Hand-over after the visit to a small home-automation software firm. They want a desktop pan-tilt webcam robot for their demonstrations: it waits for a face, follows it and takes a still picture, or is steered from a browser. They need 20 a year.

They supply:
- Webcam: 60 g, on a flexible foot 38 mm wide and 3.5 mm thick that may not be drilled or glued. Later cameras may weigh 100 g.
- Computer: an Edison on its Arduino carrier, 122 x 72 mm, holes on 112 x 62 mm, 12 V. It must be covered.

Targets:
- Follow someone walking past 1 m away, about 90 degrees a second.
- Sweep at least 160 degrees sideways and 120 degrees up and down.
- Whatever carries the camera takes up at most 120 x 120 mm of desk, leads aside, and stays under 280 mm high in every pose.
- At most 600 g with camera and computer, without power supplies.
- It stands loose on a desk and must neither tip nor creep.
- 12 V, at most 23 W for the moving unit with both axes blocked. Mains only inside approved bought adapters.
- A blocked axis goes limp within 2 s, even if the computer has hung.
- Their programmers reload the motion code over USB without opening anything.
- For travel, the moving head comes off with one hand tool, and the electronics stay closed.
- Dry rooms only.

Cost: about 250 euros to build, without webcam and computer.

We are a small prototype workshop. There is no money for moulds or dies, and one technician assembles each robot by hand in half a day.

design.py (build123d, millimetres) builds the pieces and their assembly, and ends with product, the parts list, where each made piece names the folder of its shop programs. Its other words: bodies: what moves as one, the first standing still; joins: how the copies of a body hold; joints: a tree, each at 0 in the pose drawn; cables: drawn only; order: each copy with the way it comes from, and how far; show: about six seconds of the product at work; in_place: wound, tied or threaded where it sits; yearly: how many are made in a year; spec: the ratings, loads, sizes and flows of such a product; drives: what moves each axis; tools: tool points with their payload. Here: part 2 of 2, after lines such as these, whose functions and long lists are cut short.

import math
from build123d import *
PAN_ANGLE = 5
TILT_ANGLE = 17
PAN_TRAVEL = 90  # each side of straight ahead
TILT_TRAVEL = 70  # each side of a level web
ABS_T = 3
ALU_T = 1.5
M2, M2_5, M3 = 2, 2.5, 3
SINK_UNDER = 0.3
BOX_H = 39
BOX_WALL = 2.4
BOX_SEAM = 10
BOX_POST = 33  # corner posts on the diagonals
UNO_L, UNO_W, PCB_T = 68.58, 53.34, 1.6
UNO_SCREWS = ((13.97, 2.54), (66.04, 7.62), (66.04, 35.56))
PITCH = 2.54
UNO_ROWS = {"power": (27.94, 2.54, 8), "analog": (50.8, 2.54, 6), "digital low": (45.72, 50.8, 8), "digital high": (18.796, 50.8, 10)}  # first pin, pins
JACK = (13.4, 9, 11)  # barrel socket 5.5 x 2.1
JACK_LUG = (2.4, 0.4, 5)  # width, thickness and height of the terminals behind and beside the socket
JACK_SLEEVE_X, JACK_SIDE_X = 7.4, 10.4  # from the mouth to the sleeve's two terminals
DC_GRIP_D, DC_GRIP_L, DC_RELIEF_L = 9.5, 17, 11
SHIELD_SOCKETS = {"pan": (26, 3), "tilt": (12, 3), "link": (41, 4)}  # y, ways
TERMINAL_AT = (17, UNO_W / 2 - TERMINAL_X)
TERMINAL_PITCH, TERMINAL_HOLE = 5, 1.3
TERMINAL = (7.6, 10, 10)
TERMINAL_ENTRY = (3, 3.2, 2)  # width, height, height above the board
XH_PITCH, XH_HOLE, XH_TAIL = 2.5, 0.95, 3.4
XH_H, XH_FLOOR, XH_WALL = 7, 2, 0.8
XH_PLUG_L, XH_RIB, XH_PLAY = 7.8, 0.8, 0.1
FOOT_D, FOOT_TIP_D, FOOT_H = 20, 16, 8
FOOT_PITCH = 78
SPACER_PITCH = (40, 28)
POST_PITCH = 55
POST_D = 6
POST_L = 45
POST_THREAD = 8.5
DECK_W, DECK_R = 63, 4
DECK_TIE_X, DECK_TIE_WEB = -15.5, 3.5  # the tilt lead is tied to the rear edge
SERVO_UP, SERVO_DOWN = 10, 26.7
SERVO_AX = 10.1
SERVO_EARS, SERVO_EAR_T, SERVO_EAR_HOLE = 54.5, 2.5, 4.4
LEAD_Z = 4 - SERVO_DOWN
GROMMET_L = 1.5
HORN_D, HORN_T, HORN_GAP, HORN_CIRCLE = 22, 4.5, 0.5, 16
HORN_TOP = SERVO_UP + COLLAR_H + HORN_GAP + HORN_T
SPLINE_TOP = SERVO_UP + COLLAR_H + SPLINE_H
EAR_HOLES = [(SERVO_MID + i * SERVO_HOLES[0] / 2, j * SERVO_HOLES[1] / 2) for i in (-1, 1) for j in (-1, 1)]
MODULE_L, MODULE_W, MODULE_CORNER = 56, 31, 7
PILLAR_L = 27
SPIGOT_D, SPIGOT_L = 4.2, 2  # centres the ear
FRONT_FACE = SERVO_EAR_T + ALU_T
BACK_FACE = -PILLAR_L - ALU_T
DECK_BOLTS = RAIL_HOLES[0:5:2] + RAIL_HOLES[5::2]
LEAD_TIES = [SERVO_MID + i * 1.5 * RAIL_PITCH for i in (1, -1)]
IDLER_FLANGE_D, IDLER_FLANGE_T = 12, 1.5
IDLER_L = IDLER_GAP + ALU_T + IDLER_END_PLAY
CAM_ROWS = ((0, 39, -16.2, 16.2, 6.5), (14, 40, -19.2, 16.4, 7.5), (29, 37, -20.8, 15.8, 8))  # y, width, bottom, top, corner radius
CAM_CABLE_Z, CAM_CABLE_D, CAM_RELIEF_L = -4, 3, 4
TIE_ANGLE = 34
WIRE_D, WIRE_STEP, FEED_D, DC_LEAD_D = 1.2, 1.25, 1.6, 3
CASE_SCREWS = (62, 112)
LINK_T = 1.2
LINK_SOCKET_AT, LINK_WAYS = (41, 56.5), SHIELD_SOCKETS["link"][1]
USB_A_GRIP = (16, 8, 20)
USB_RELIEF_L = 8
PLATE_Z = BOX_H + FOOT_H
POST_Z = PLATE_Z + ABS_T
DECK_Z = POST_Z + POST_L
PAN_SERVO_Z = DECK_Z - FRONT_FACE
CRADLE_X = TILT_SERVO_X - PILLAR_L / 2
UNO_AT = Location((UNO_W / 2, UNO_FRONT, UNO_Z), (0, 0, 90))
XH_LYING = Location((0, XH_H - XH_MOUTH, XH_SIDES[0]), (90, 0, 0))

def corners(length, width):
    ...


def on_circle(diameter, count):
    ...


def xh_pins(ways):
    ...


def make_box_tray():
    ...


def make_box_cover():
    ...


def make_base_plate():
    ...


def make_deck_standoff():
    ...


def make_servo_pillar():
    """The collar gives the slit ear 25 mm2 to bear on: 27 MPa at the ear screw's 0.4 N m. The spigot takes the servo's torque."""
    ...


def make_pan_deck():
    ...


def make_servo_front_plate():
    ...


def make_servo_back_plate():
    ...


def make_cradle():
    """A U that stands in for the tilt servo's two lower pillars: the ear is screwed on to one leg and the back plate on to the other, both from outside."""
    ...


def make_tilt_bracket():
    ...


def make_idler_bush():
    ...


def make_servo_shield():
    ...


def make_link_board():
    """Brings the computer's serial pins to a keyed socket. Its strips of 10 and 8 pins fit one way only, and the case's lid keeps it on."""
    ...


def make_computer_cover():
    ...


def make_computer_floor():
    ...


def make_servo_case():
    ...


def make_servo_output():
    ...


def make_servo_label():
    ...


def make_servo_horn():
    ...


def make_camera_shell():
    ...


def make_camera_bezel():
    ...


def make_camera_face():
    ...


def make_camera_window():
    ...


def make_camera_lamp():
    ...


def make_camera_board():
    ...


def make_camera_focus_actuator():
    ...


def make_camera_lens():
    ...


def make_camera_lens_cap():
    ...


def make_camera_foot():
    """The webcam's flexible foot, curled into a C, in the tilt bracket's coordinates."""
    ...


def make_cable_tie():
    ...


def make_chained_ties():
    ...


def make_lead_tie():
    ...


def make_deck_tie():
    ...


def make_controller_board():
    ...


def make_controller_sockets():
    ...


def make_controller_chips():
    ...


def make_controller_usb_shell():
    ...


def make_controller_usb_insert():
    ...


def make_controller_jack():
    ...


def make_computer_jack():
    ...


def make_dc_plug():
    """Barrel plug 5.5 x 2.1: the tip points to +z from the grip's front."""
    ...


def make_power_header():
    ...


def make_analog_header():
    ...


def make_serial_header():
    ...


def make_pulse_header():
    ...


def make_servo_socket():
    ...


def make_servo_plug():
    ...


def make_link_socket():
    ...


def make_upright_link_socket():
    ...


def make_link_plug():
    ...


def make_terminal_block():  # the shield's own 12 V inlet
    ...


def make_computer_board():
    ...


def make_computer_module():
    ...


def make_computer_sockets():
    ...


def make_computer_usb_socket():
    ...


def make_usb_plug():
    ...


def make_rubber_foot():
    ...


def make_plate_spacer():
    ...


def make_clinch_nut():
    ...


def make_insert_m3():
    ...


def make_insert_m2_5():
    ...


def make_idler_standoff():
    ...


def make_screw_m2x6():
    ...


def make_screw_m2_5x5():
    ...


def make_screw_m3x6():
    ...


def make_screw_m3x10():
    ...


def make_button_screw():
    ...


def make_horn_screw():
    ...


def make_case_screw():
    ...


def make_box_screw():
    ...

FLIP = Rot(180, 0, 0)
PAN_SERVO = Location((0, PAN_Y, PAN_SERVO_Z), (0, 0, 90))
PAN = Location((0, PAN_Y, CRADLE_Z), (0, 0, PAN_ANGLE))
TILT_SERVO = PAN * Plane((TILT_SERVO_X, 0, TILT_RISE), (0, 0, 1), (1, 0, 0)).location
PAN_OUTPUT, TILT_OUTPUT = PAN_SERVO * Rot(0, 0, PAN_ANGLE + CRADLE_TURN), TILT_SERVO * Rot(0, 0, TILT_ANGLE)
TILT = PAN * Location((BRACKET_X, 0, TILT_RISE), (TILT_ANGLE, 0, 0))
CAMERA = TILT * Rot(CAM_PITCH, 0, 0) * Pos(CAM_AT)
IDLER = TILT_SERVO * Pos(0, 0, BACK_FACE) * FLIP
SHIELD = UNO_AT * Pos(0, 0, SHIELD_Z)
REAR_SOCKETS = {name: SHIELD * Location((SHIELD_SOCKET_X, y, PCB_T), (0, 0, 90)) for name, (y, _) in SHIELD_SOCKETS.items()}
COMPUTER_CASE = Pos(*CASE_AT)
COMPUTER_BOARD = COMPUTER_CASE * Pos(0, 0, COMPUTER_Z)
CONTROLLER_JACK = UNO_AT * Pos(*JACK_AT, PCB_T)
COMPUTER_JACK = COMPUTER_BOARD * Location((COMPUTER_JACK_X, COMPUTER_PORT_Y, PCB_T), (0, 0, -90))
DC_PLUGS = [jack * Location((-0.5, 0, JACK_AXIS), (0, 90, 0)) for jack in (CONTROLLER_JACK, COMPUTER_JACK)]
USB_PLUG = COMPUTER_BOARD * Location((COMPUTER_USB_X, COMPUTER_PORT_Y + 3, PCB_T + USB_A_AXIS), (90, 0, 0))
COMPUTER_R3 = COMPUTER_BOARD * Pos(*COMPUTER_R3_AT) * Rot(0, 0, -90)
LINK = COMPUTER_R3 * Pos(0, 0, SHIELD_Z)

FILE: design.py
LINK_SOCKET = LINK * Pos(*LINK_SOCKET_AT, LINK_T)
MODULES = (PAN_SERVO, TILT_SERVO)
CRADLE_EARS, TOP_EARS = EAR_HOLES[:2], EAR_HOLES[2:]
DECK_TIE = Location((DECK_TIE_X, DECK_W / 2 - DECK_TIE_WEB, DECK_Z + ABS_T), (0, 0, 90)) * FLIP


def under(board, name):
    x, y, count = UNO_ROWS[name]
    return board * Pos(x + (count - 1) * PITCH / 2, y) * FLIP


if __name__ == "__main__":
    insert_m3, insert_m2_5, clinch_nut, spacer, foot = make_insert_m3(), make_insert_m2_5(), make_clinch_nut(), make_plate_spacer(), make_rubber_foot()
    m2x6, m2_5x5, m3x6, m3x10 = make_screw_m2x6(), make_screw_m2_5x5(), make_screw_m3x6(), make_screw_m3x10()
    button_screw, horn_screw, case_screw, box_screw = make_button_screw(), make_horn_screw(), make_case_screw(), make_box_screw()
    standoff, pillar, front_plate, back_plate = make_deck_standoff(), make_servo_pillar(), make_servo_front_plate(), make_servo_back_plate()
    servo_case, servo_output, servo_label, horn = make_servo_case(), make_servo_output(), make_servo_label(), make_servo_horn()
    servo_socket, servo_plug, link_plug, dc_plug = make_servo_socket(), make_servo_plug(), make_link_plug(), make_dc_plug()
    serial_header, pulse_header, lead_tie = make_serial_header(), make_pulse_header(), make_lead_tie()
    box_screws, posts, feet, spacers = corners(2 * BOX_POST, 2 * BOX_POST), corners(POST_PITCH, POST_PITCH), corners(FOOT_PITCH, FOOT_PITCH), corners(*SPACER_PITCH)
    assembly = Compound(children=[
        Location() * make_box_tray(),  # Box tray-1
        Pos(0, 0, BOX_SEAM) * make_box_cover(),  # Box cover-1
        *[Pos(x, y, BOX_SEAM) * FLIP * insert_m3 for x, y in box_screws],  # Insert M3
        *[Pos(x, y, SINK_UNDER) * FLIP * box_screw for x, y in box_screws],  # Box screw
        *[UNO_AT * Pos(x, y) * insert_m2_5 for x, y in UNO_SCREWS],  # Board insert
        *[UNO_AT * Pos(x, y, PCB_T) * m2_5x5 for x, y in UNO_SCREWS],  # Board screw
        UNO_AT * make_controller_board(),  # Controller board-1
        UNO_AT * make_controller_sockets(),  # Controller sockets-1
        UNO_AT * make_controller_chips(),  # Controller chips-1
        UNO_AT * make_controller_usb_shell(),  # Controller USB shell-1
        UNO_AT * make_controller_usb_insert(),  # Controller USB insert-1
        CONTROLLER_JACK * make_controller_jack(),  # Controller jack-1
        SHIELD * make_servo_shield(),  # Servo shield-1
        under(SHIELD, "power") * make_power_header(),  # Power header-1
        under(SHIELD, "analog") * make_analog_header(),  # Analog header-1
        *[under(board, "digital low") * serial_header for board in (SHIELD, LINK)],  # Serial header
        *[under(board, "digital high") * pulse_header for board in (SHIELD, LINK)],  # Pulse header
        SHIELD * Pos(*TERMINAL_AT, PCB_T) * make_terminal_block(),  # Terminal block-1
        *[REAR_SOCKETS[joint] * servo_socket for joint in ("pan", "tilt")],  # Servo socket
        *[REAR_SOCKETS[joint] * XH_LYING * servo_plug for joint in ("pan", "tilt")],  # Servo plug
        REAR_SOCKETS["link"] * make_link_socket(),  # Link socket-1
        *[place * link_plug for place in (REAR_SOCKETS["link"] * XH_LYING, LINK_SOCKET)],  # Link plug
        *[place * dc_plug for place in DC_PLUGS],  # DC plug
        *[Pos(x, y, BOX_H) * spacer for x, y in spacers],  # Plate spacer
        *[Pos(x, y, BOX_H - BOX_WALL) * FLIP * m3x6 for x, y in spacers],  # Screw M3x6
        *[Pos(x, y, POST_Z) * m3x6 for x, y in spacers],  # Screw M3x6
        Pos(0, 0, PLATE_Z) * make_base_plate(),  # Base plate-1
        *[Pos(x, y, PLATE_Z) * foot for x, y in feet],  # Rubber foot
        *[Pos(x, y, POST_Z) * standoff for x, y in posts],  # Deck standoff
        *[Pos(x, y, PLATE_Z) * FLIP * m3x10 for x, y in posts],  # Screw M3x10
        *[Pos(x, y, DECK_Z + ABS_T) * m3x10 for x, y in posts],  # Screw M3x10
        Pos(0, 0, DECK_Z) * make_pan_deck(),  # Pan deck-1
        *[PAN_SERVO * Pos(x, y, FRONT_FACE + ABS_T) * m2x6 for x, y in DECK_BOLTS],  # Screw M2x6
        DECK_TIE * make_deck_tie(),  # Deck tie-1
        *[module * servo_case for module in MODULES],  # Servo case
        *[module * servo_label for module in MODULES],  # Servo label
        *[output * servo_output for output in (PAN_OUTPUT, TILT_OUTPUT)],  # Servo output
        *[output * horn for output in (PAN_OUTPUT, TILT_OUTPUT)],  # Servo horn
        *[output * Pos(0, 0, HORN_TOP) * horn_screw for output in (PAN_OUTPUT, TILT_OUTPUT)],  # Horn screw, thread lock
        *[output * Pos(x, y, HORN_TOP + ALU_T) * m2x6 for output in (PAN_OUTPUT, TILT_OUTPUT) for x, y in on_circle(HORN_CIRCLE, 4)],  # Bracket screw, thread lock
        *[module * Pos(0, 0, SERVO_EAR_T) * front_plate for module in MODULES],  # Servo front plate
        *[module * Pos(0, 0, BACK_FACE) * back_plate for module in MODULES],  # Servo back plate
        *[module * Pos(x, y, -PILLAR_L) * pillar for module, ears in zip(MODULES, (EAR_HOLES, TOP_EARS)) for x, y in ears],  # Servo pillar
        *[module * Pos(x, y, FRONT_FACE) * button_screw for module in MODULES for x, y in EAR_HOLES],  # Ear screw, thread lock
        *[module * Pos(x, y, BACK_FACE) * FLIP * button_screw for module in MODULES for x, y in EAR_HOLES],  # Button screw
        PAN * Pos(CRADLE_X, 0) * make_cradle(),  # Cradle-1
        *[TILT_SERVO * Pos(x, y, -ALU_T) * FLIP * clinch_nut for x, y in CRADLE_EARS],  # Clinch nut
        *[TILT_SERVO * Pos(x, y, ALU_T - PILLAR_L) * clinch_nut for x, y in CRADLE_EARS],  # Clinch nut
        *[TILT_SERVO * Location((x, -MODULE_W / 2, BACK_FACE), (0, 0, 90)) * lead_tie for x in LEAD_TIES],  # Lead tie
        IDLER * Pos(0, 0, -ALU_T) * make_idler_standoff(),  # Idler standoff-1
        IDLER * make_idler_bush(),  # Idler bush-1
        IDLER * Pos(0, 0, IDLER_L + IDLER_FLANGE_T) * button_screw,  # Idler screw, thread lock-1
        TILT * make_tilt_bracket(),  # Tilt bracket-1
        TILT * make_camera_foot(),  # Camera foot-1
        CAMERA * make_camera_shell(),  # Camera shell-1
        CAMERA * make_camera_bezel(),  # Camera bezel-1
        CAMERA * make_camera_face(),  # Camera face-1
        CAMERA * make_camera_window(),  # Camera window-1
        CAMERA * make_camera_lamp(),  # Camera lamp-1
        CAMERA * make_camera_board(),  # Camera board-1
        CAMERA * make_camera_focus_actuator(),  # Camera focus actuator-1
        CAMERA * make_camera_lens(),  # Camera lens-1
        CAMERA * make_camera_lens_cap(),  # Camera lens cap-1
        TILT * Rot(0, 0, TIE_ANGLE) * make_cable_tie(),  # Cable tie-1
        TILT * Rot(0, 0, -TIE_ANGLE) * make_chained_ties(),  # Chained ties-1
        COMPUTER_CASE * make_computer_floor(),  # Computer floor-1
        COMPUTER_CASE * make_computer_cover(),  # Computer cover-1
        *[COMPUTER_BOARD * Pos(x, y, PCB_T) * FLIP * insert_m3 for x, y in corners(*CASE_SCREWS)],  # Insert M3
        *[COMPUTER_CASE * Pos(x, y, SINK_UNDER) * FLIP * case_screw for x, y in corners(*CASE_SCREWS)],  # Case screw
        COMPUTER_BOARD * make_computer_board(),  # Computer board-1
        COMPUTER_BOARD * make_computer_module(),  # Computer module-1
        COMPUTER_R3 * make_computer_sockets(),  # Computer sockets-1
        COMPUTER_BOARD * make_computer_usb_socket(),  # Computer USB socket-1
        COMPUTER_JACK * make_computer_jack(),  # Computer jack-1
        USB_PLUG * make_usb_plug(),  # USB plug-1
        LINK * make_link_board(),  # Link board-1
        LINK_SOCKET * make_upright_link_socket(),  # Upright link socket-1
    ])


def at(frame, x=0, y=0, z=0):
    return [round(v, 3) for v in (frame * Pos(x, y, z)).position]


def way(frame, x, y, z):
    return [round(v, 5) for v in (frame * Pos(x, y, z)).position - frame.position]


def copies(name, first, last):
    return [f"{name}-{k}" for k in range(first, last + 1)]


def made(folder, material, finish, **more):
    return {"folder": folder, "material": material, "finish": finish, **more}


def unit(name, material, finish, grams, **more):
    return {"bought": name, "material": material, "finish": finish, "grams": grams, **more}


def black(standard):
    return {"bought": standard, "finish": "blackened steel"}


def tapped(d, start, end):
    return {"male": False, "d": d, "pitch": {M2: 0.4, M3: 0.5}[d], "from": list(start), "to": list(end)}


def both_ends(length, depth):
    return [tapped(M3, (0, 0, 0), (0, 0, depth)), tapped(M3, (0, 0, length), (0, 0, length - depth))]


def put(names, way_in, travel=40):
    return {"put": [names] if isinstance(names, str) else names, "from": list(way_in), "travel": travel}


def cable(d, finish, stations):
    return {"d": d, "finish": finish, "through": [[body, list(point), [round(v, 3) for v in Vector(heading).normalized()]] for body, point, heading in stations]}


def lead(colours, stations):
    """Three wires side by side. A station is body, point, heading and the step from one wire to the next."""
    return [cable(WIRE_D, colour, [(body, [round(v, 3) for v in Vector(point) + Vector(step) * k], heading) for body, point, heading, step in stations]) for k, colour in zip((-1, 0, 1), colours)]


def on_tilt_servo(point, heading, step):
    return "pan", at(TILT_SERVO, *point), way(TILT_SERVO, *heading), way(TILT_SERVO, *step)


def round_pillar(angle):
    """A station of the tilt lead where it lies on the upper rear pillar."""
    (x, y), radius = TOP_EARS[0], (POST_D + WIRE_STEP) / 2
    cos, sin = math.cos(math.radians(angle)), math.sin(math.radians(angle))
    return on_tilt_servo((x + radius * cos, y + radius * sin, LEAD_Z), (sin, -cos, 0), (0, 0, WIRE_STEP))


def second_way(plug, ways):
    return at(plug, xh_pins(ways)[1], 0, XH_FLOOR + XH_PLUG_L)


def into_rear_socket(name):
    """The last stations of a lead: out from under the base plate, and in a half circle down to its plug."""
    x, y, z = second_way(REAR_SOCKETS[name] * XH_LYING, SHIELD_SOCKETS[name][1])
    return [("base", (x, y, GAP_Z), REAR, (-WIRE_STEP, 0, 0)), ("base", (x, y + (GAP_Z - z) / 2, (GAP_Z + z) / 2), BELOW, (-WIRE_STEP, 0, 0)), ("base", (x, y, z), FRONT, (-XH_PITCH, 0, 0))]


def into_terminal(side):
    """The last stations of a feed wire: side 1 is plus, -1 is ground."""
    return [("base", at(SHIELD * Pos(*TERMINAL_AT, PCB_T), x, side * TERMINAL_PITCH / 2, TERMINAL_ENTRY[2] + FEED_D), REAR) for x in (-TERMINAL[0] / 2 - 1, 1)]


def servo_steps(n, frame, pillars, screws):
    """Servo, front plate and pillars; the two pillars beside the lead's grommet come in from the side."""
    out, back = way(frame, 0, 0, 1), way(frame, 0, 0, -1)
    return [{"put": [f"Servo case-{n}", f"Servo output-{n}", f"Servo label-{n}"]},
            put(f"Servo front plate-{n}", out),
            *([put(pillars[:-2], back)] if pillars[:-2] else []),
            {"put": pillars[-2:], "path": [way(frame, 0, 0, -SPIGOT_L - 1), way(frame, 20, 0, 0)]},
            put(screws, out)]


SERVO = "hobby servo standard 55 g, metal gears, potentiometer, 6 V 1.5 A, 0.85 N m"
WEBCAM = "USB webcam 720p, autofocus, on a flexible foot, 5 V 0.25 A"
CONTROLLER = "Uno R3 compatible controller board, ATmega328P, inlet 7 to 12 V"
EDISON = "Edison single-board computer on its Arduino carrier, Wi-Fi, 12 V 0.5 A"
ALU, BLACK_ALU, BLACK = "aluminium 5052-H32", "black anodised", "black plastic"
GAP_Z = BOX_H + 3  # the leads run between box cover and base plate
SERVO_WIRES = ("black plastic", "red plastic", "white plastic")
SERIAL_WIRES = ("#e8c070 plastic", "black plastic", "#d0482c plastic")
ABOVE, BELOW, FRONT, REAR = (0, 0, 1), (0, 0, -1), (0, -1, 0), (0, 1, 0)
RIGHT, LEFT = way(PAN, 1, 0, 0), way(PAN, -1, 0, 0)
CAMERA_PARTS = [f"Camera {part}-1" for part in ("foot", "shell", "bezel", "face", "window", "lamp", "board", "focus actuator", "lens", "lens cap")]
CONTROLLER_PARTS = [f"Controller {part}-1" for part in ("board", "sockets", "chips", "USB shell", "USB insert", "jack")]
COMPUTER_PARTS = [f"Computer {part}-1" for part in ("board", "module", "sockets", "USB socket", "jack")]
STACK_HEADERS = [f"{name} header-1" for name in ("Power", "Analog", "Serial", "Pulse")]
LINK_HEADERS = ["Serial header-2", "Pulse header-2"]
SHIELD_PARTS = ["Servo socket-1", "Servo socket-2", "Link socket-1", "Terminal block-1"]
EAR_SCREWS = copies("Ear screw, thread lock", 1, 8)

product = {
    "name": "ALFRID pan-tilt webcam tracking robot",
    "yearly": 20,
    "pieces": {
        "Box tray": made("box_tray", "PETG", BLACK),
        "Box cover": made("box_cover", "PETG", BLACK),
        "Computer floor": made("computer_floor", "PETG", BLACK),
        "Computer cover": made("computer_cover", "PETG", BLACK),
        "Base plate": made("base_plate", "ABS", BLACK),
        "Pan deck": made("pan_deck", "ABS", BLACK),
        "Deck standoff": made("deck_standoff", "aluminium 6061-T6", BLACK_ALU, threads=both_ends(POST_L, POST_THREAD)),
        "Servo pillar": made("servo_pillar", "aluminium 6061-T6", BLACK_ALU, threads=both_ends(PILLAR_L + SPIGOT_L, POST_THREAD)),
        "Servo front plate": made("servo_front_plate", ALU, BLACK_ALU, threads=[tapped(M2, (x, y, ALU_T), (x, y, 0)) for x, y in DECK_BOLTS]),
        "Servo back plate": made("servo_back_plate", ALU, BLACK_ALU),
        "Cradle": made("cradle", ALU, BLACK_ALU),
        "Tilt bracket": made("tilt_bracket", ALU, BLACK_ALU),
        "Idler bush": made("idler_bush", "acetal (POM)", BLACK),
        "Servo shield": made("servo_shield", "FR4", BLACK),
        "Link board": made("link_board", "FR4", BLACK),
        "Servo case": unit(SERVO, "pa6, glass-filled", BLACK, 53),
        "Servo output": unit(SERVO, "brass", "brass", 2, threads=[tapped(M3, (0, 0, SPLINE_TOP), (0, 0, SPLINE_TOP - 6.5))]),
        "Servo label": unit(SERVO, "aluminium foil", "gold", 0.05),
        "Servo horn": unit("servo disc horn 22 mm, 25 teeth, four M2 on 16", "aluminium 6061-T6", BLACK_ALU, 4, threads=[tapped(M2, (x, y, HORN_TOP), (x, y, HORN_TOP - HORN_T)) for x, y in on_circle(HORN_CIRCLE, 4)]),
        "Camera foot": unit(WEBCAM, "TPE on a steel strip", "#2a2826 rubber", 30),
        "Camera shell": unit(WEBCAM, "ABS", BLACK, 14),
        "Camera bezel": unit(WEBCAM, "ABS", "chrome", 1),
        "Camera face": unit(WEBCAM, "ABS", BLACK, 2),
        "Camera window": unit(WEBCAM, "acrylic", "#231b20 plastic", 1),
        "Camera lamp": unit(WEBCAM, "PC", "#4aa8ff plastic", 0.2),
        "Camera board": unit(WEBCAM, "FR4", "green plastic", 6),
        "Camera focus actuator": unit(WEBCAM, "PC", "dark grey plastic", 4),
        "Camera lens": unit(WEBCAM, "glass", "clear", 1),
        "Camera lens cap": unit(WEBCAM, "PC", BLACK, 0.8),
        "Cable tie": unit("cable tie 3.6 x 200, nylon, 180 N", "pa66", "#d6dc28 plastic", 0.7, flexible=True),  # its tail is cut short once it is tight
        "Chained ties": unit("two cable ties 3.6 x 100, chained, nylon, 180 N", "pa66", "#d6dc28 plastic", 0.9, flexible=True),
        "Lead tie": unit("cable tie 2.5 x 100, nylon, 80 N", "pa66", BLACK, 0.1, flexible=True),
        "Deck tie": unit("cable tie 2.5 x 100, nylon, 80 N", "pa66", BLACK, 0.1, flexible=True),
        "Controller board": unit(CONTROLLER, "FR4", "#123a5c plastic", 12),
        "Controller sockets": unit(CONTROLLER, "pbt", BLACK, 3),
        "Controller chips": unit(CONTROLLER, "epoxy", BLACK, 5),
        "Controller USB shell": unit(CONTROLLER, "brass", "nickel", 2),
        "Controller USB insert": unit(CONTROLLER, "pbt", "white plastic", 1.5),
        "Controller jack": unit(CONTROLLER, "pbt", BLACK, 1.5),
        "Computer board": unit(EDISON, "FR4", "#123a5c plastic", 32),
        "Computer module": unit(EDISON, "stainless steel 304", "nickel", 7),
        "Computer sockets": unit(EDISON, "pbt", BLACK, 3),
        "Computer USB socket": unit(EDISON, "brass", "nickel", 2),
        "Computer jack": unit(EDISON, "pbt", BLACK, 1.5),
        "Power header": unit("male pin strip, 8 ways at 2.54 mm, 3 A a pin", "pbt, brass pins", BLACK, 0.5),
        "Analog header": unit("male pin strip, 6 ways at 2.54 mm, 3 A a pin", "pbt, brass pins", BLACK, 0.4),
        "Serial header": unit("male pin strip, 8 ways at 2.54 mm, 3 A a pin", "pbt, brass pins", BLACK, 0.5),
        "Pulse header": unit("male pin strip, 10 ways at 2.54 mm, 3 A a pin", "pbt, brass pins", BLACK, 0.6),
        "Terminal block": unit("terminal block, 2 poles, pcb 5.00 mm, 10 A", "pa66, brass clamps", "#1f4fb0 plastic", 1.8),
        "Servo socket": unit("JST XH board socket S3B-XH-A, 3 poles, side entry, keyed, 3 A", "pa66, brass pins", "white plastic", 0.4),
        "Servo plug": unit("JST XH crimp plug XHP-3, 3 poles, keyed, 3 A", "pa66", "white plastic", 0.3),
        "Link socket": unit("JST XH board socket S4B-XH-A, 4 poles, side entry, keyed, 3 A", "pa66, brass pins", "white plastic", 0.5),
        "Upright link socket": unit("JST XH board socket B4B-XH-A, 4 poles, top entry, keyed, 3 A", "pa66, brass pins", "white plastic", 0.4),
        "Link plug": unit("JST XH crimp plug XHP-4, 4 poles, keyed, 3 A", "pa66", "white plastic", 0.4),
        "DC plug": unit("DC barrel plug 5.5 x 2.1, moulded on the lead of a 12 V 2.5 A mains adapter", "pvc", BLACK, 4),
        "USB plug": unit("USB plug, USB-A, moulded on the webcam's cable", "pvc", BLACK, 6),
        "Rubber foot": unit("self-adhesive rubber foot 20 x 8", "rubber", "black rubber", 2.4),
        "Plate spacer": unit("hexagon standoff M3 x 8, female-female, 5.5 across flats, black", "aluminium 6061-T6", BLACK_ALU, 0.5, threads=both_ends(FOOT_H, FOOT_H / 2)),
        "Idler standoff": {"bought": "STANDOFF M3x4"},
        "Insert M3": {"bought": "INSERT M3x4"},
        "Board insert": {"bought": "INSERT M2.5x4"},
        "Board screw": black("ISO4762 M2.5x5"),
        "Bracket screw, thread lock": black("ISO4762 M2x6"),
        "Screw M2x6": black("ISO4762 M2x6"),  # 0.1 N m on the ABS deck: 250 N, a quarter of what the plate's thread bears
        "Screw M3x6": black("ISO4762 M3x6"),
        "Screw M3x10": black("ISO4762 M3x10"),
        "Button screw": black("ISO7380 M3x8"),
        "Ear screw, thread lock": black("ISO7380 M3x8"),  # 0.4 N m
        "Horn screw, thread lock": {"bought": "ISO7380 M3x6"},
        "Idler screw, thread lock": black("ISO7380 M3x8"),
        "Case screw": black("ISO10642 M3x12"),
        "Box screw": black("ISO10642 M3x16"),
        "Clinch nut": black("CLINCH M3"),
    },
    "bodies": {
        "base": ["Box tray-1"],  # the computer lies loose beside the box, joined to it by its leads only
        "pan": ["Servo output-1", "Servo horn-1", "Horn screw, thread lock-1", "Cradle-1", "Servo case-2", "Servo label-2", "Servo front plate-2", "Servo back plate-2", "Idler standoff-1", "Idler bush-1",
                *copies("Bracket screw, thread lock", 1, 4), *copies("Clinch nut", 1, 4), *copies("Servo pillar", 5, 6), *EAR_SCREWS[4:], *copies("Button screw", 5, 8), *copies("Lead tie", 1, 2), "Idler screw, thread lock-1"],
        "tilt": ["Servo output-2", "Servo horn-2", "Horn screw, thread lock-2", "Tilt bracket-1", "Cable tie-1", "Chained ties-1", *copies("Bracket screw, thread lock", 5, 8), *CAMERA_PARTS],
    },
    "joins": [
        # The inserts are knurled and melted in with a hot tip
        *[[insert, "Box cover-1", "press"] for insert in copies("Insert M3", 1, 4)],
        *[[insert, "Computer cover-1", "press"] for insert in copies("Insert M3", 5, 8)],
        *[[insert, "Box tray-1", "press"] for insert in copies("Board insert", 1, 3)],
        ["Idler standoff-1", "Servo back plate-2", "press"],  # its knurled head is clinched into the sheet
        *[[nut, "Cradle-1", "press"] for nut in copies("Clinch nut", 1, 4)],
        *[[foot, "Base plate-1", "glue"] for foot in copies("Rubber foot", 1, 4)],  # by their own adhesive
        *[[part, "Servo shield-1", "solder"] for part in (*STACK_HEADERS, *SHIELD_PARTS)],
        *[[part, "Link board-1", "solder"] for part in (*LINK_HEADERS, "Upright link socket-1")],
        # Headers and plugs are held by spring contacts and pull off by hand
        *[[header, "Controller sockets-1", "press"] for header in STACK_HEADERS],
        *[[f"Servo plug-{k}", f"Servo socket-{k}", "press"] for k in (1, 2)],
        ["Link plug-1", "Link socket-1", "press"],
        ["Link plug-2", "Upright link socket-1", "press"],
        ["DC plug-1", "Controller jack-1", "press"],
        ["DC plug-2", "Computer jack-1", "press"],
        ["USB plug-1", "Computer USB socket-1", "press"],
        *[[header, "Computer sockets-1", "press"] for header in LINK_HEADERS],
        *[[f"Controller {part}-1", "Controller board-1", "solder"] for part in ("sockets", "chips", "USB shell", "jack")],
        ["Controller USB insert-1", "Controller USB shell-1", "crimp"],
        ["Computer module-1", "Computer board-1", "solder"],
        *[[part, "Computer board-1", "solder"] for part in COMPUTER_PARTS[2:]],
        *[[tie, held, "tie"] for tie in ("Cable tie-1", "Chained ties-1") for held in ("Tilt bracket-1", "Camera foot-1")],
        *[[tie, "Servo back plate-2", "tie"] for tie in copies("Lead tie", 1, 2)],
        ["Deck tie-1", "Pan deck-1", "tie"],
    ],
    "joints": [  # the ranges are limits in the controller's program, inside the servos' own stops
        {"name": "pan", "type": "hinge", "on": "base", "moves": "pan", "at": at(PAN_SERVO, z=SERVO_UP), "axis": ABOVE, "range": [-PAN_TRAVEL - PAN_ANGLE, PAN_TRAVEL - PAN_ANGLE]},
        {"name": "tilt", "type": "hinge", "on": "pan", "moves": "tilt", "at": at(TILT), "axis": RIGHT, "range": [-TILT_TRAVEL - TILT_ANGLE, TILT_TRAVEL - TILT_ANGLE]},
    ],
    # Peak is the servo's stall torque at 6 V, rated a third of it, and speed is without load.
    # The controller ramps every move up and down over 0.1 s or more. With a 100 g camera tipped right over, pan then asks 27 N mm of the box's floor, which holds 55 by friction.
    "drives": [{"joint": joint, "by": [f"Servo case-{n}", f"Servo output-{n}"], "rated": 0.28, "peak": 0.85, "speed": 300, "brake": False} for n, joint in ((1, "pan"), (2, "tilt"))],
    "tools": [{"on": "Camera window-1", "at": at(CAMERA, y=1), "payload_kg": 0.04}],  # what a 100 g camera adds to the one drawn
    # Rails: 12 V 2.5 A from a mains adapter, by DC plug 1 into the controller's barrel socket (2.5 A).
    #        Two feed wires of 0.5 mm2, soldered to that socket's terminals ahead of the controller's 1 A diode, go to the shield's terminal block,
    #        its 2 A fuse, 5 A reverse-supply transistor and step-down converter: 0.6 A with both servos at their rated torque, 1.8 A at their peak. VIN is not connected.
    #        6 V 3 A from that converter for both servos; it runs only while A0 is high. 5 V 0.1 A from the controller's own diode and regulator for its logic.
    #        12 V from a second adapter of the same kind, by DC plug 2, for the computer. 5 V 0.25 A from its USB socket for the webcam.
    # Pan servo (1.5 A at stall; driver and potentiometer inside): pulse from D10, current read on A2, by its three wires to servo plug 1.
    # Tilt servo (the same): pulse from D9, current read on A3, by its three wires to servo plug 2.
    # A servo that takes over 0.7 A for 1 s is blocked: the controller then switches the 6 V rail off, as does a reset by its watchdog.
    # Computer to controller, at 5 V: TX, ground and RX from the link board, by link plugs 2 and 1, to D3, ground and D2. D0 and D1 are left to the USB-B socket.
    # All plugs are keyed and go in from outside. A four-way link plug is too wide for a servo socket, and the link sockets carry no supply.
    # Webcam: its own USB cable, in a free arc and one slack turn to the computer. There is no brake, fan or stop button: pulling DC plug 1 cuts the drives.
    "cables": [
        *lead(SERVO_WIRES, [
            ("base", at(PAN_SERVO, SERVO_AX + GROMMET_L, 0, LEAD_Z), REAR, (WIRE_STEP, 0, 0)),
            ("base", (0, 28, PAN_SERVO_Z + LEAD_Z), REAR, (WIRE_STEP, 0, 0)),
            ("base", (7.5, 36, 67.5), (1, 0, -0.3), (0, -WIRE_STEP, 0)),
            ("base", (15.5, 28, 62), (0.1, -1, -0.6), (-WIRE_STEP, 0, 0)),
            ("base", (12, 12, 57), (-0.4, -1, 0), (-WIRE_STEP, 0.4, 0)),
            ("base", (3.5, -7, 56.5), (-0.2, -1, -0.1), (-WIRE_STEP, 0, 0)),
            ("base", (3, -15, 49), BELOW, (-1.8, 0, 0)),
            ("base", (2.5, -8, GAP_Z), REAR, (-WIRE_STEP, 0, 0)),
            *into_rear_socket("pan")]),
        *lead(SERVO_WIRES, [
            # The tilt lead is drawn flat round the upper rear pillar, 2.7 under the bracket and its ties, and two ties on the back plate keep it so.
            on_tilt_servo((SERVO_AX + GROMMET_L, -0.5, LEAD_Z), (1, 0, 0), (0, -0.8, 0.9)),
            round_pillar(60), round_pillar(0), round_pillar(-55),
            *[on_tilt_servo((x, 1.5 * WIRE_D - MODULE_W / 2, WIRE_D / 2 - PILLAR_L), (-1, 0, 0), (0, -WIRE_D, 0)) for x in LEAD_TIES],
            # From the lower tie to the deck's tie it stands in a free loop 110 long; the two ties are never more than 50 apart, so it meets no edge.
            ("pan", at(PAN, -14, 23, 10), way(PAN, 0, 1, -0.1), (0, 0, WIRE_STEP)),
            ("base", (-30, 64, 110), (-1, 0.2, -0.3), (0, 0, WIRE_STEP)),
            ("base", (-42, 48, 101), (0.2, -1, -0.3), (0, 0, WIRE_STEP)),
            ("base", at(DECK_TIE, DECK_TIE_WEB + WIRE_D / 2, 0, 1.5 * WIRE_D), (1, 0, 0), (0, 0, WIRE_D)),
            ("base", (-3, 35, 88), (0.6, 0, -1), (0, -0.9, 0.9)),
            ("base", (10, 31, 77), (1, -0.3, -0.3), (0, -1, 1)),
            ("base", (21, 27.5, 67), (0.1, 0, -1), (1.4, 0, 0)),
            ("base", (18, 27.5, 49), (-0.1, 0, -1), (0, -1.4, 0)),
            ("base", (16, 35, GAP_Z), (-0.2, 1, 0), (-WIRE_STEP, 0, 0)),
            *into_rear_socket("tilt")]),
        *lead(SERIAL_WIRES, [
            ("base", second_way(LINK_SOCKET, LINK_WAYS), ABOVE, (0, -XH_PITCH, 0)),
            ("base", (-58, 15, 58), (0.6, -0.4, 1), (-1, -1.5, 0.5)),
            ("base", (-31, -7, 71), (0.5, -1, -0.1), (0, 0, 4.5)),
            ("base", (-27.5, -18, 60), BELOW, (-0.5, -2, 1)),
            ("base", (-27.5, -16, 48.5), (0, 0.2, -1), (-1.4, 0, 0)),
            ("base", (-26.5, -8, GAP_Z), REAR, (-WIRE_STEP, 0, 0)),
            ("base", (-26, 16, GAP_Z), (0.2, 1, 0), (-WIRE_STEP, 0, 0)),
            *into_rear_socket("link")]),
        # Feed wires from the barrel socket's terminals to the shield, plus and ground, cut from twin supply lead
        cable(FEED_D, "black plastic", [
            ("base", at(CONTROLLER_JACK, JACK[0] + JACK_LUG[1] + FEED_D / 2, 0, JACK_LUG[2] - 1), (-1, 0.1, 0)),
            ("base", (9, -30, 13), (-0.1, -1, 0.8)),
            ("base", (14.5, -34.5, 21), (1, 0, 0.4)),
            *into_terminal(1)]),
        cable(FEED_D, "black plastic", [
            ("base", at(CONTROLLER_JACK, JACK_SIDE_X, -JACK[1] / 2 - JACK_LUG[1] - FEED_D / 2, JACK_LUG[2] - 1), (0.1, -0.4, 1)),
            ("base", (26, -31.5, 17), ABOVE),
            *into_terminal(-1)]),
        cable(CAM_CABLE_D, "black rubber", [
            ("tilt", at(CAMERA, 0, CAM_ROWS[-1][0] + CAM_RELIEF_L, CAM_CABLE_Z), way(CAMERA, 0, 1, 0)),
            ("tilt", at(CAMERA, 8, 66, -16), way(CAMERA, 0.5, 1, -0.7)),
            ("base", (43, 77, 94), (0, 0.2, -1)),
            ("base", (28, 82, 70), (-0.9, 0.1, -1)),
            ("base", (9, 83, 48), (-1, -0.1, -1)),
            ("base", (-11, 80, 38), (-1, -0.3, -0.1)),
            ("base", (-27, 85, 39), (-0.6, 0.8, 0.1)),
            ("base", (-24, 102, 40), (0.8, 0.6, 0)),
            ("base", (-6, 100, 37), (0.6, -0.8, -0.3)),
            ("base", (-9, 83, 26), (-0.9, -0.4, -0.5)),
            ("base", (-33, 93, 17), (-0.7, 1, -0.2)),
            ("base", (-50, 115, 12), (-1, 0.8, -0.1)),
            ("base", (-72, 120, 10), (-1, -0.6, 0)),
            ("base", at(USB_PLUG, z=-USB_A_GRIP[2] - USB_RELIEF_L), FRONT)]),

        cable(DC_LEAD_D, "black rubber", [
            ("base", at(DC_PLUGS[0], z=-DC_GRIP_L - DC_RELIEF_L), FRONT),
            ("base", (3, -84, 7), (-1, -0.3, -0.2)),
            ("base", (-40, -94, 2.5), (-1, -0.4, 0)),
            ("base", (-88, -122, DC_LEAD_D / 2), (-1, -0.2, 0)),
            ("base", (-140, -114, DC_LEAD_D / 2), (-1, 0, 0)),
            ("base", (-177, -120, DC_LEAD_D / 2), (-1, 0, 0)),
            ("base", (-254, -105, DC_LEAD_D / 2), (-1, 0.15, 0)),
            ("base", (-298, -89, DC_LEAD_D / 2), (-1, 0.6, 0))]),
        cable(DC_LEAD_D, "black rubber", [
            ("base", at(DC_PLUGS[1], z=-DC_GRIP_L - DC_RELIEF_L), REAR),
            ("base", (-135, 135, 4), (-1, 0.7, -0.1)),
            ("base", (-235, 150, DC_LEAD_D / 2), (-1, -0.7, 0)),
            ("base", (-266, 103, DC_LEAD_D / 2), (-1, -0.4, 0)),
            ("base", (-298, 94, DC_LEAD_D / 2), (-0.7, -1, 0)),
            ("base", (-301, 37, DC_LEAD_D / 2), (0.2, -1, 0))]),
    ],
    "order": [
        {"put": ["Box tray-1"]},
        put(copies("Board insert", 1, 3), ABOVE),
        put(CONTROLLER_PARTS, ABOVE),
        put(copies("Board screw", 1, 3), ABOVE),
        {"group": "shield", "steps": [{"put": ["Servo shield-1"]}, put(SHIELD_PARTS, ABOVE), put(STACK_HEADERS, BELOW)]},
        put("@shield", ABOVE),  # the feed wires are clamped in its terminal block now, while the box is open
        {"group": "cover", "steps": [
            {"put": ["Box cover-1"]},
            put(copies("Insert M3", 1, 4), BELOW),
            put(copies("Plate spacer", 1, 4), ABOVE), put(copies("Screw M3x6", 1, 4), BELOW)]},
        put("@cover", ABOVE), put(copies("Box screw", 1, 4), BELOW),
        {"group": "plate", "steps": [
            {"put": ["Base plate-1"]},
            put(copies("Rubber foot", 1, 4), BELOW),
            put(copies("Deck standoff", 1, 4), ABOVE), put(copies("Screw M3x10", 1, 4), BELOW)]},
        put("@plate", ABOVE), put(copies("Screw M3x6", 5, 8), ABOVE, 60),
        {"group": "pan module", "steps": [
            *servo_steps(1, PAN_SERVO, copies("Servo pillar", 1, 4), EAR_SCREWS[:4]),
            put("Servo back plate-1", BELOW), put(copies("Button screw", 1, 4), BELOW),
            put("Pan deck-1", ABOVE), put(copies("Screw M2x6", 1, 6), ABOVE)]},
        put("@pan module", ABOVE, 60), put(copies("Screw M3x10", 5, 8), ABOVE),
        put("Servo horn-1", ABOVE), put("Horn screw, thread lock-1", ABOVE),
        {"group": "cradle", "steps": [
            {"put": ["Cradle-1"]},
            *[{"put": copies("Clinch nut", first, first + 1), "path": [way(PAN, x, 0, 0), [0, 0, 20]]} for first, x in ((1, -5), (3, 5))]]},
        put("@cradle", ABOVE), put(copies("Bracket screw, thread lock", 1, 4), ABOVE),
        {"group": "tilt module", "steps": [*servo_steps(2, TILT_SERVO, copies("Servo pillar", 5, 6), EAR_SCREWS[6:]), put("Servo horn-2", RIGHT)]},
        put("@tilt module", ABOVE, 60), put(EAR_SCREWS[4:6], RIGHT),
        {"group": "idler plate", "steps": [{"put": ["Servo back plate-2"]}, put("Idler standoff-1", RIGHT)]},
        put("@idler plate", LEFT), put(copies("Button screw", 5, 8), LEFT),
        *[{"put": [tie], "in_place": "tied"} for tie in ("Lead tie-1", "Lead tie-2", "Deck tie-1")],
        put("Tilt bracket-1", way(TILT, 0, 0, 1)),
        put([*copies("Bracket screw, thread lock", 5, 8), "Horn screw, thread lock-2"], RIGHT),
        put("Idler bush-1", LEFT), put("Idler screw, thread lock-1", LEFT),
        put(CAMERA_PARTS, way(TILT, 0, 0, 1)),
        {"put": ["Cable tie-1"], "in_place": "tied"}, {"put": ["Chained ties-1"], "in_place": "tied"},
        put(["Servo plug-1", "Servo plug-2", "Link plug-1"], REAR),  # fed down through the base plate and out at the back; the robot stands, and the box stays shut
        put("DC plug-1", FRONT),
        {"group": "computer cover", "steps": [{"put": ["Computer cover-1"]}, put(copies("Insert M3", 5, 8), BELOW)]},
        {"group": "link", "steps": [{"put": ["Link board-1"]}, put("Upright link socket-1", ABOVE), put(LINK_HEADERS, BELOW)]},
        {"group": "computer", "steps": [
            {"put": ["Computer floor-1"]}, put(COMPUTER_PARTS, ABOVE), put("@link", ABOVE), put("@computer cover", ABOVE), put(copies("Case screw", 1, 4), BELOW),
            put(["DC plug-2", "USB plug-1"], REAR)]},
        put("@computer", (-1, 0, 0), 60), put("Link plug-2", ABOVE),
    ],
    "show": [
        {"move": {"pan": -55, "tilt": 8}, "seconds": 1.2},
        {"move": {"pan": 70}, "seconds": 1.8},
        {"move": {"pan": 40, "tilt": -38}, "seconds": 1},
        {"move": {"pan": 15, "tilt": 36}, "seconds": 1.2},
        {"move": {"pan": 0, "tilt": 0}, "seconds": 0.8},
    ],
    "spec": {"grams": 530, "size": [None, None, 246], "volts": 12, "watts": 23},
}
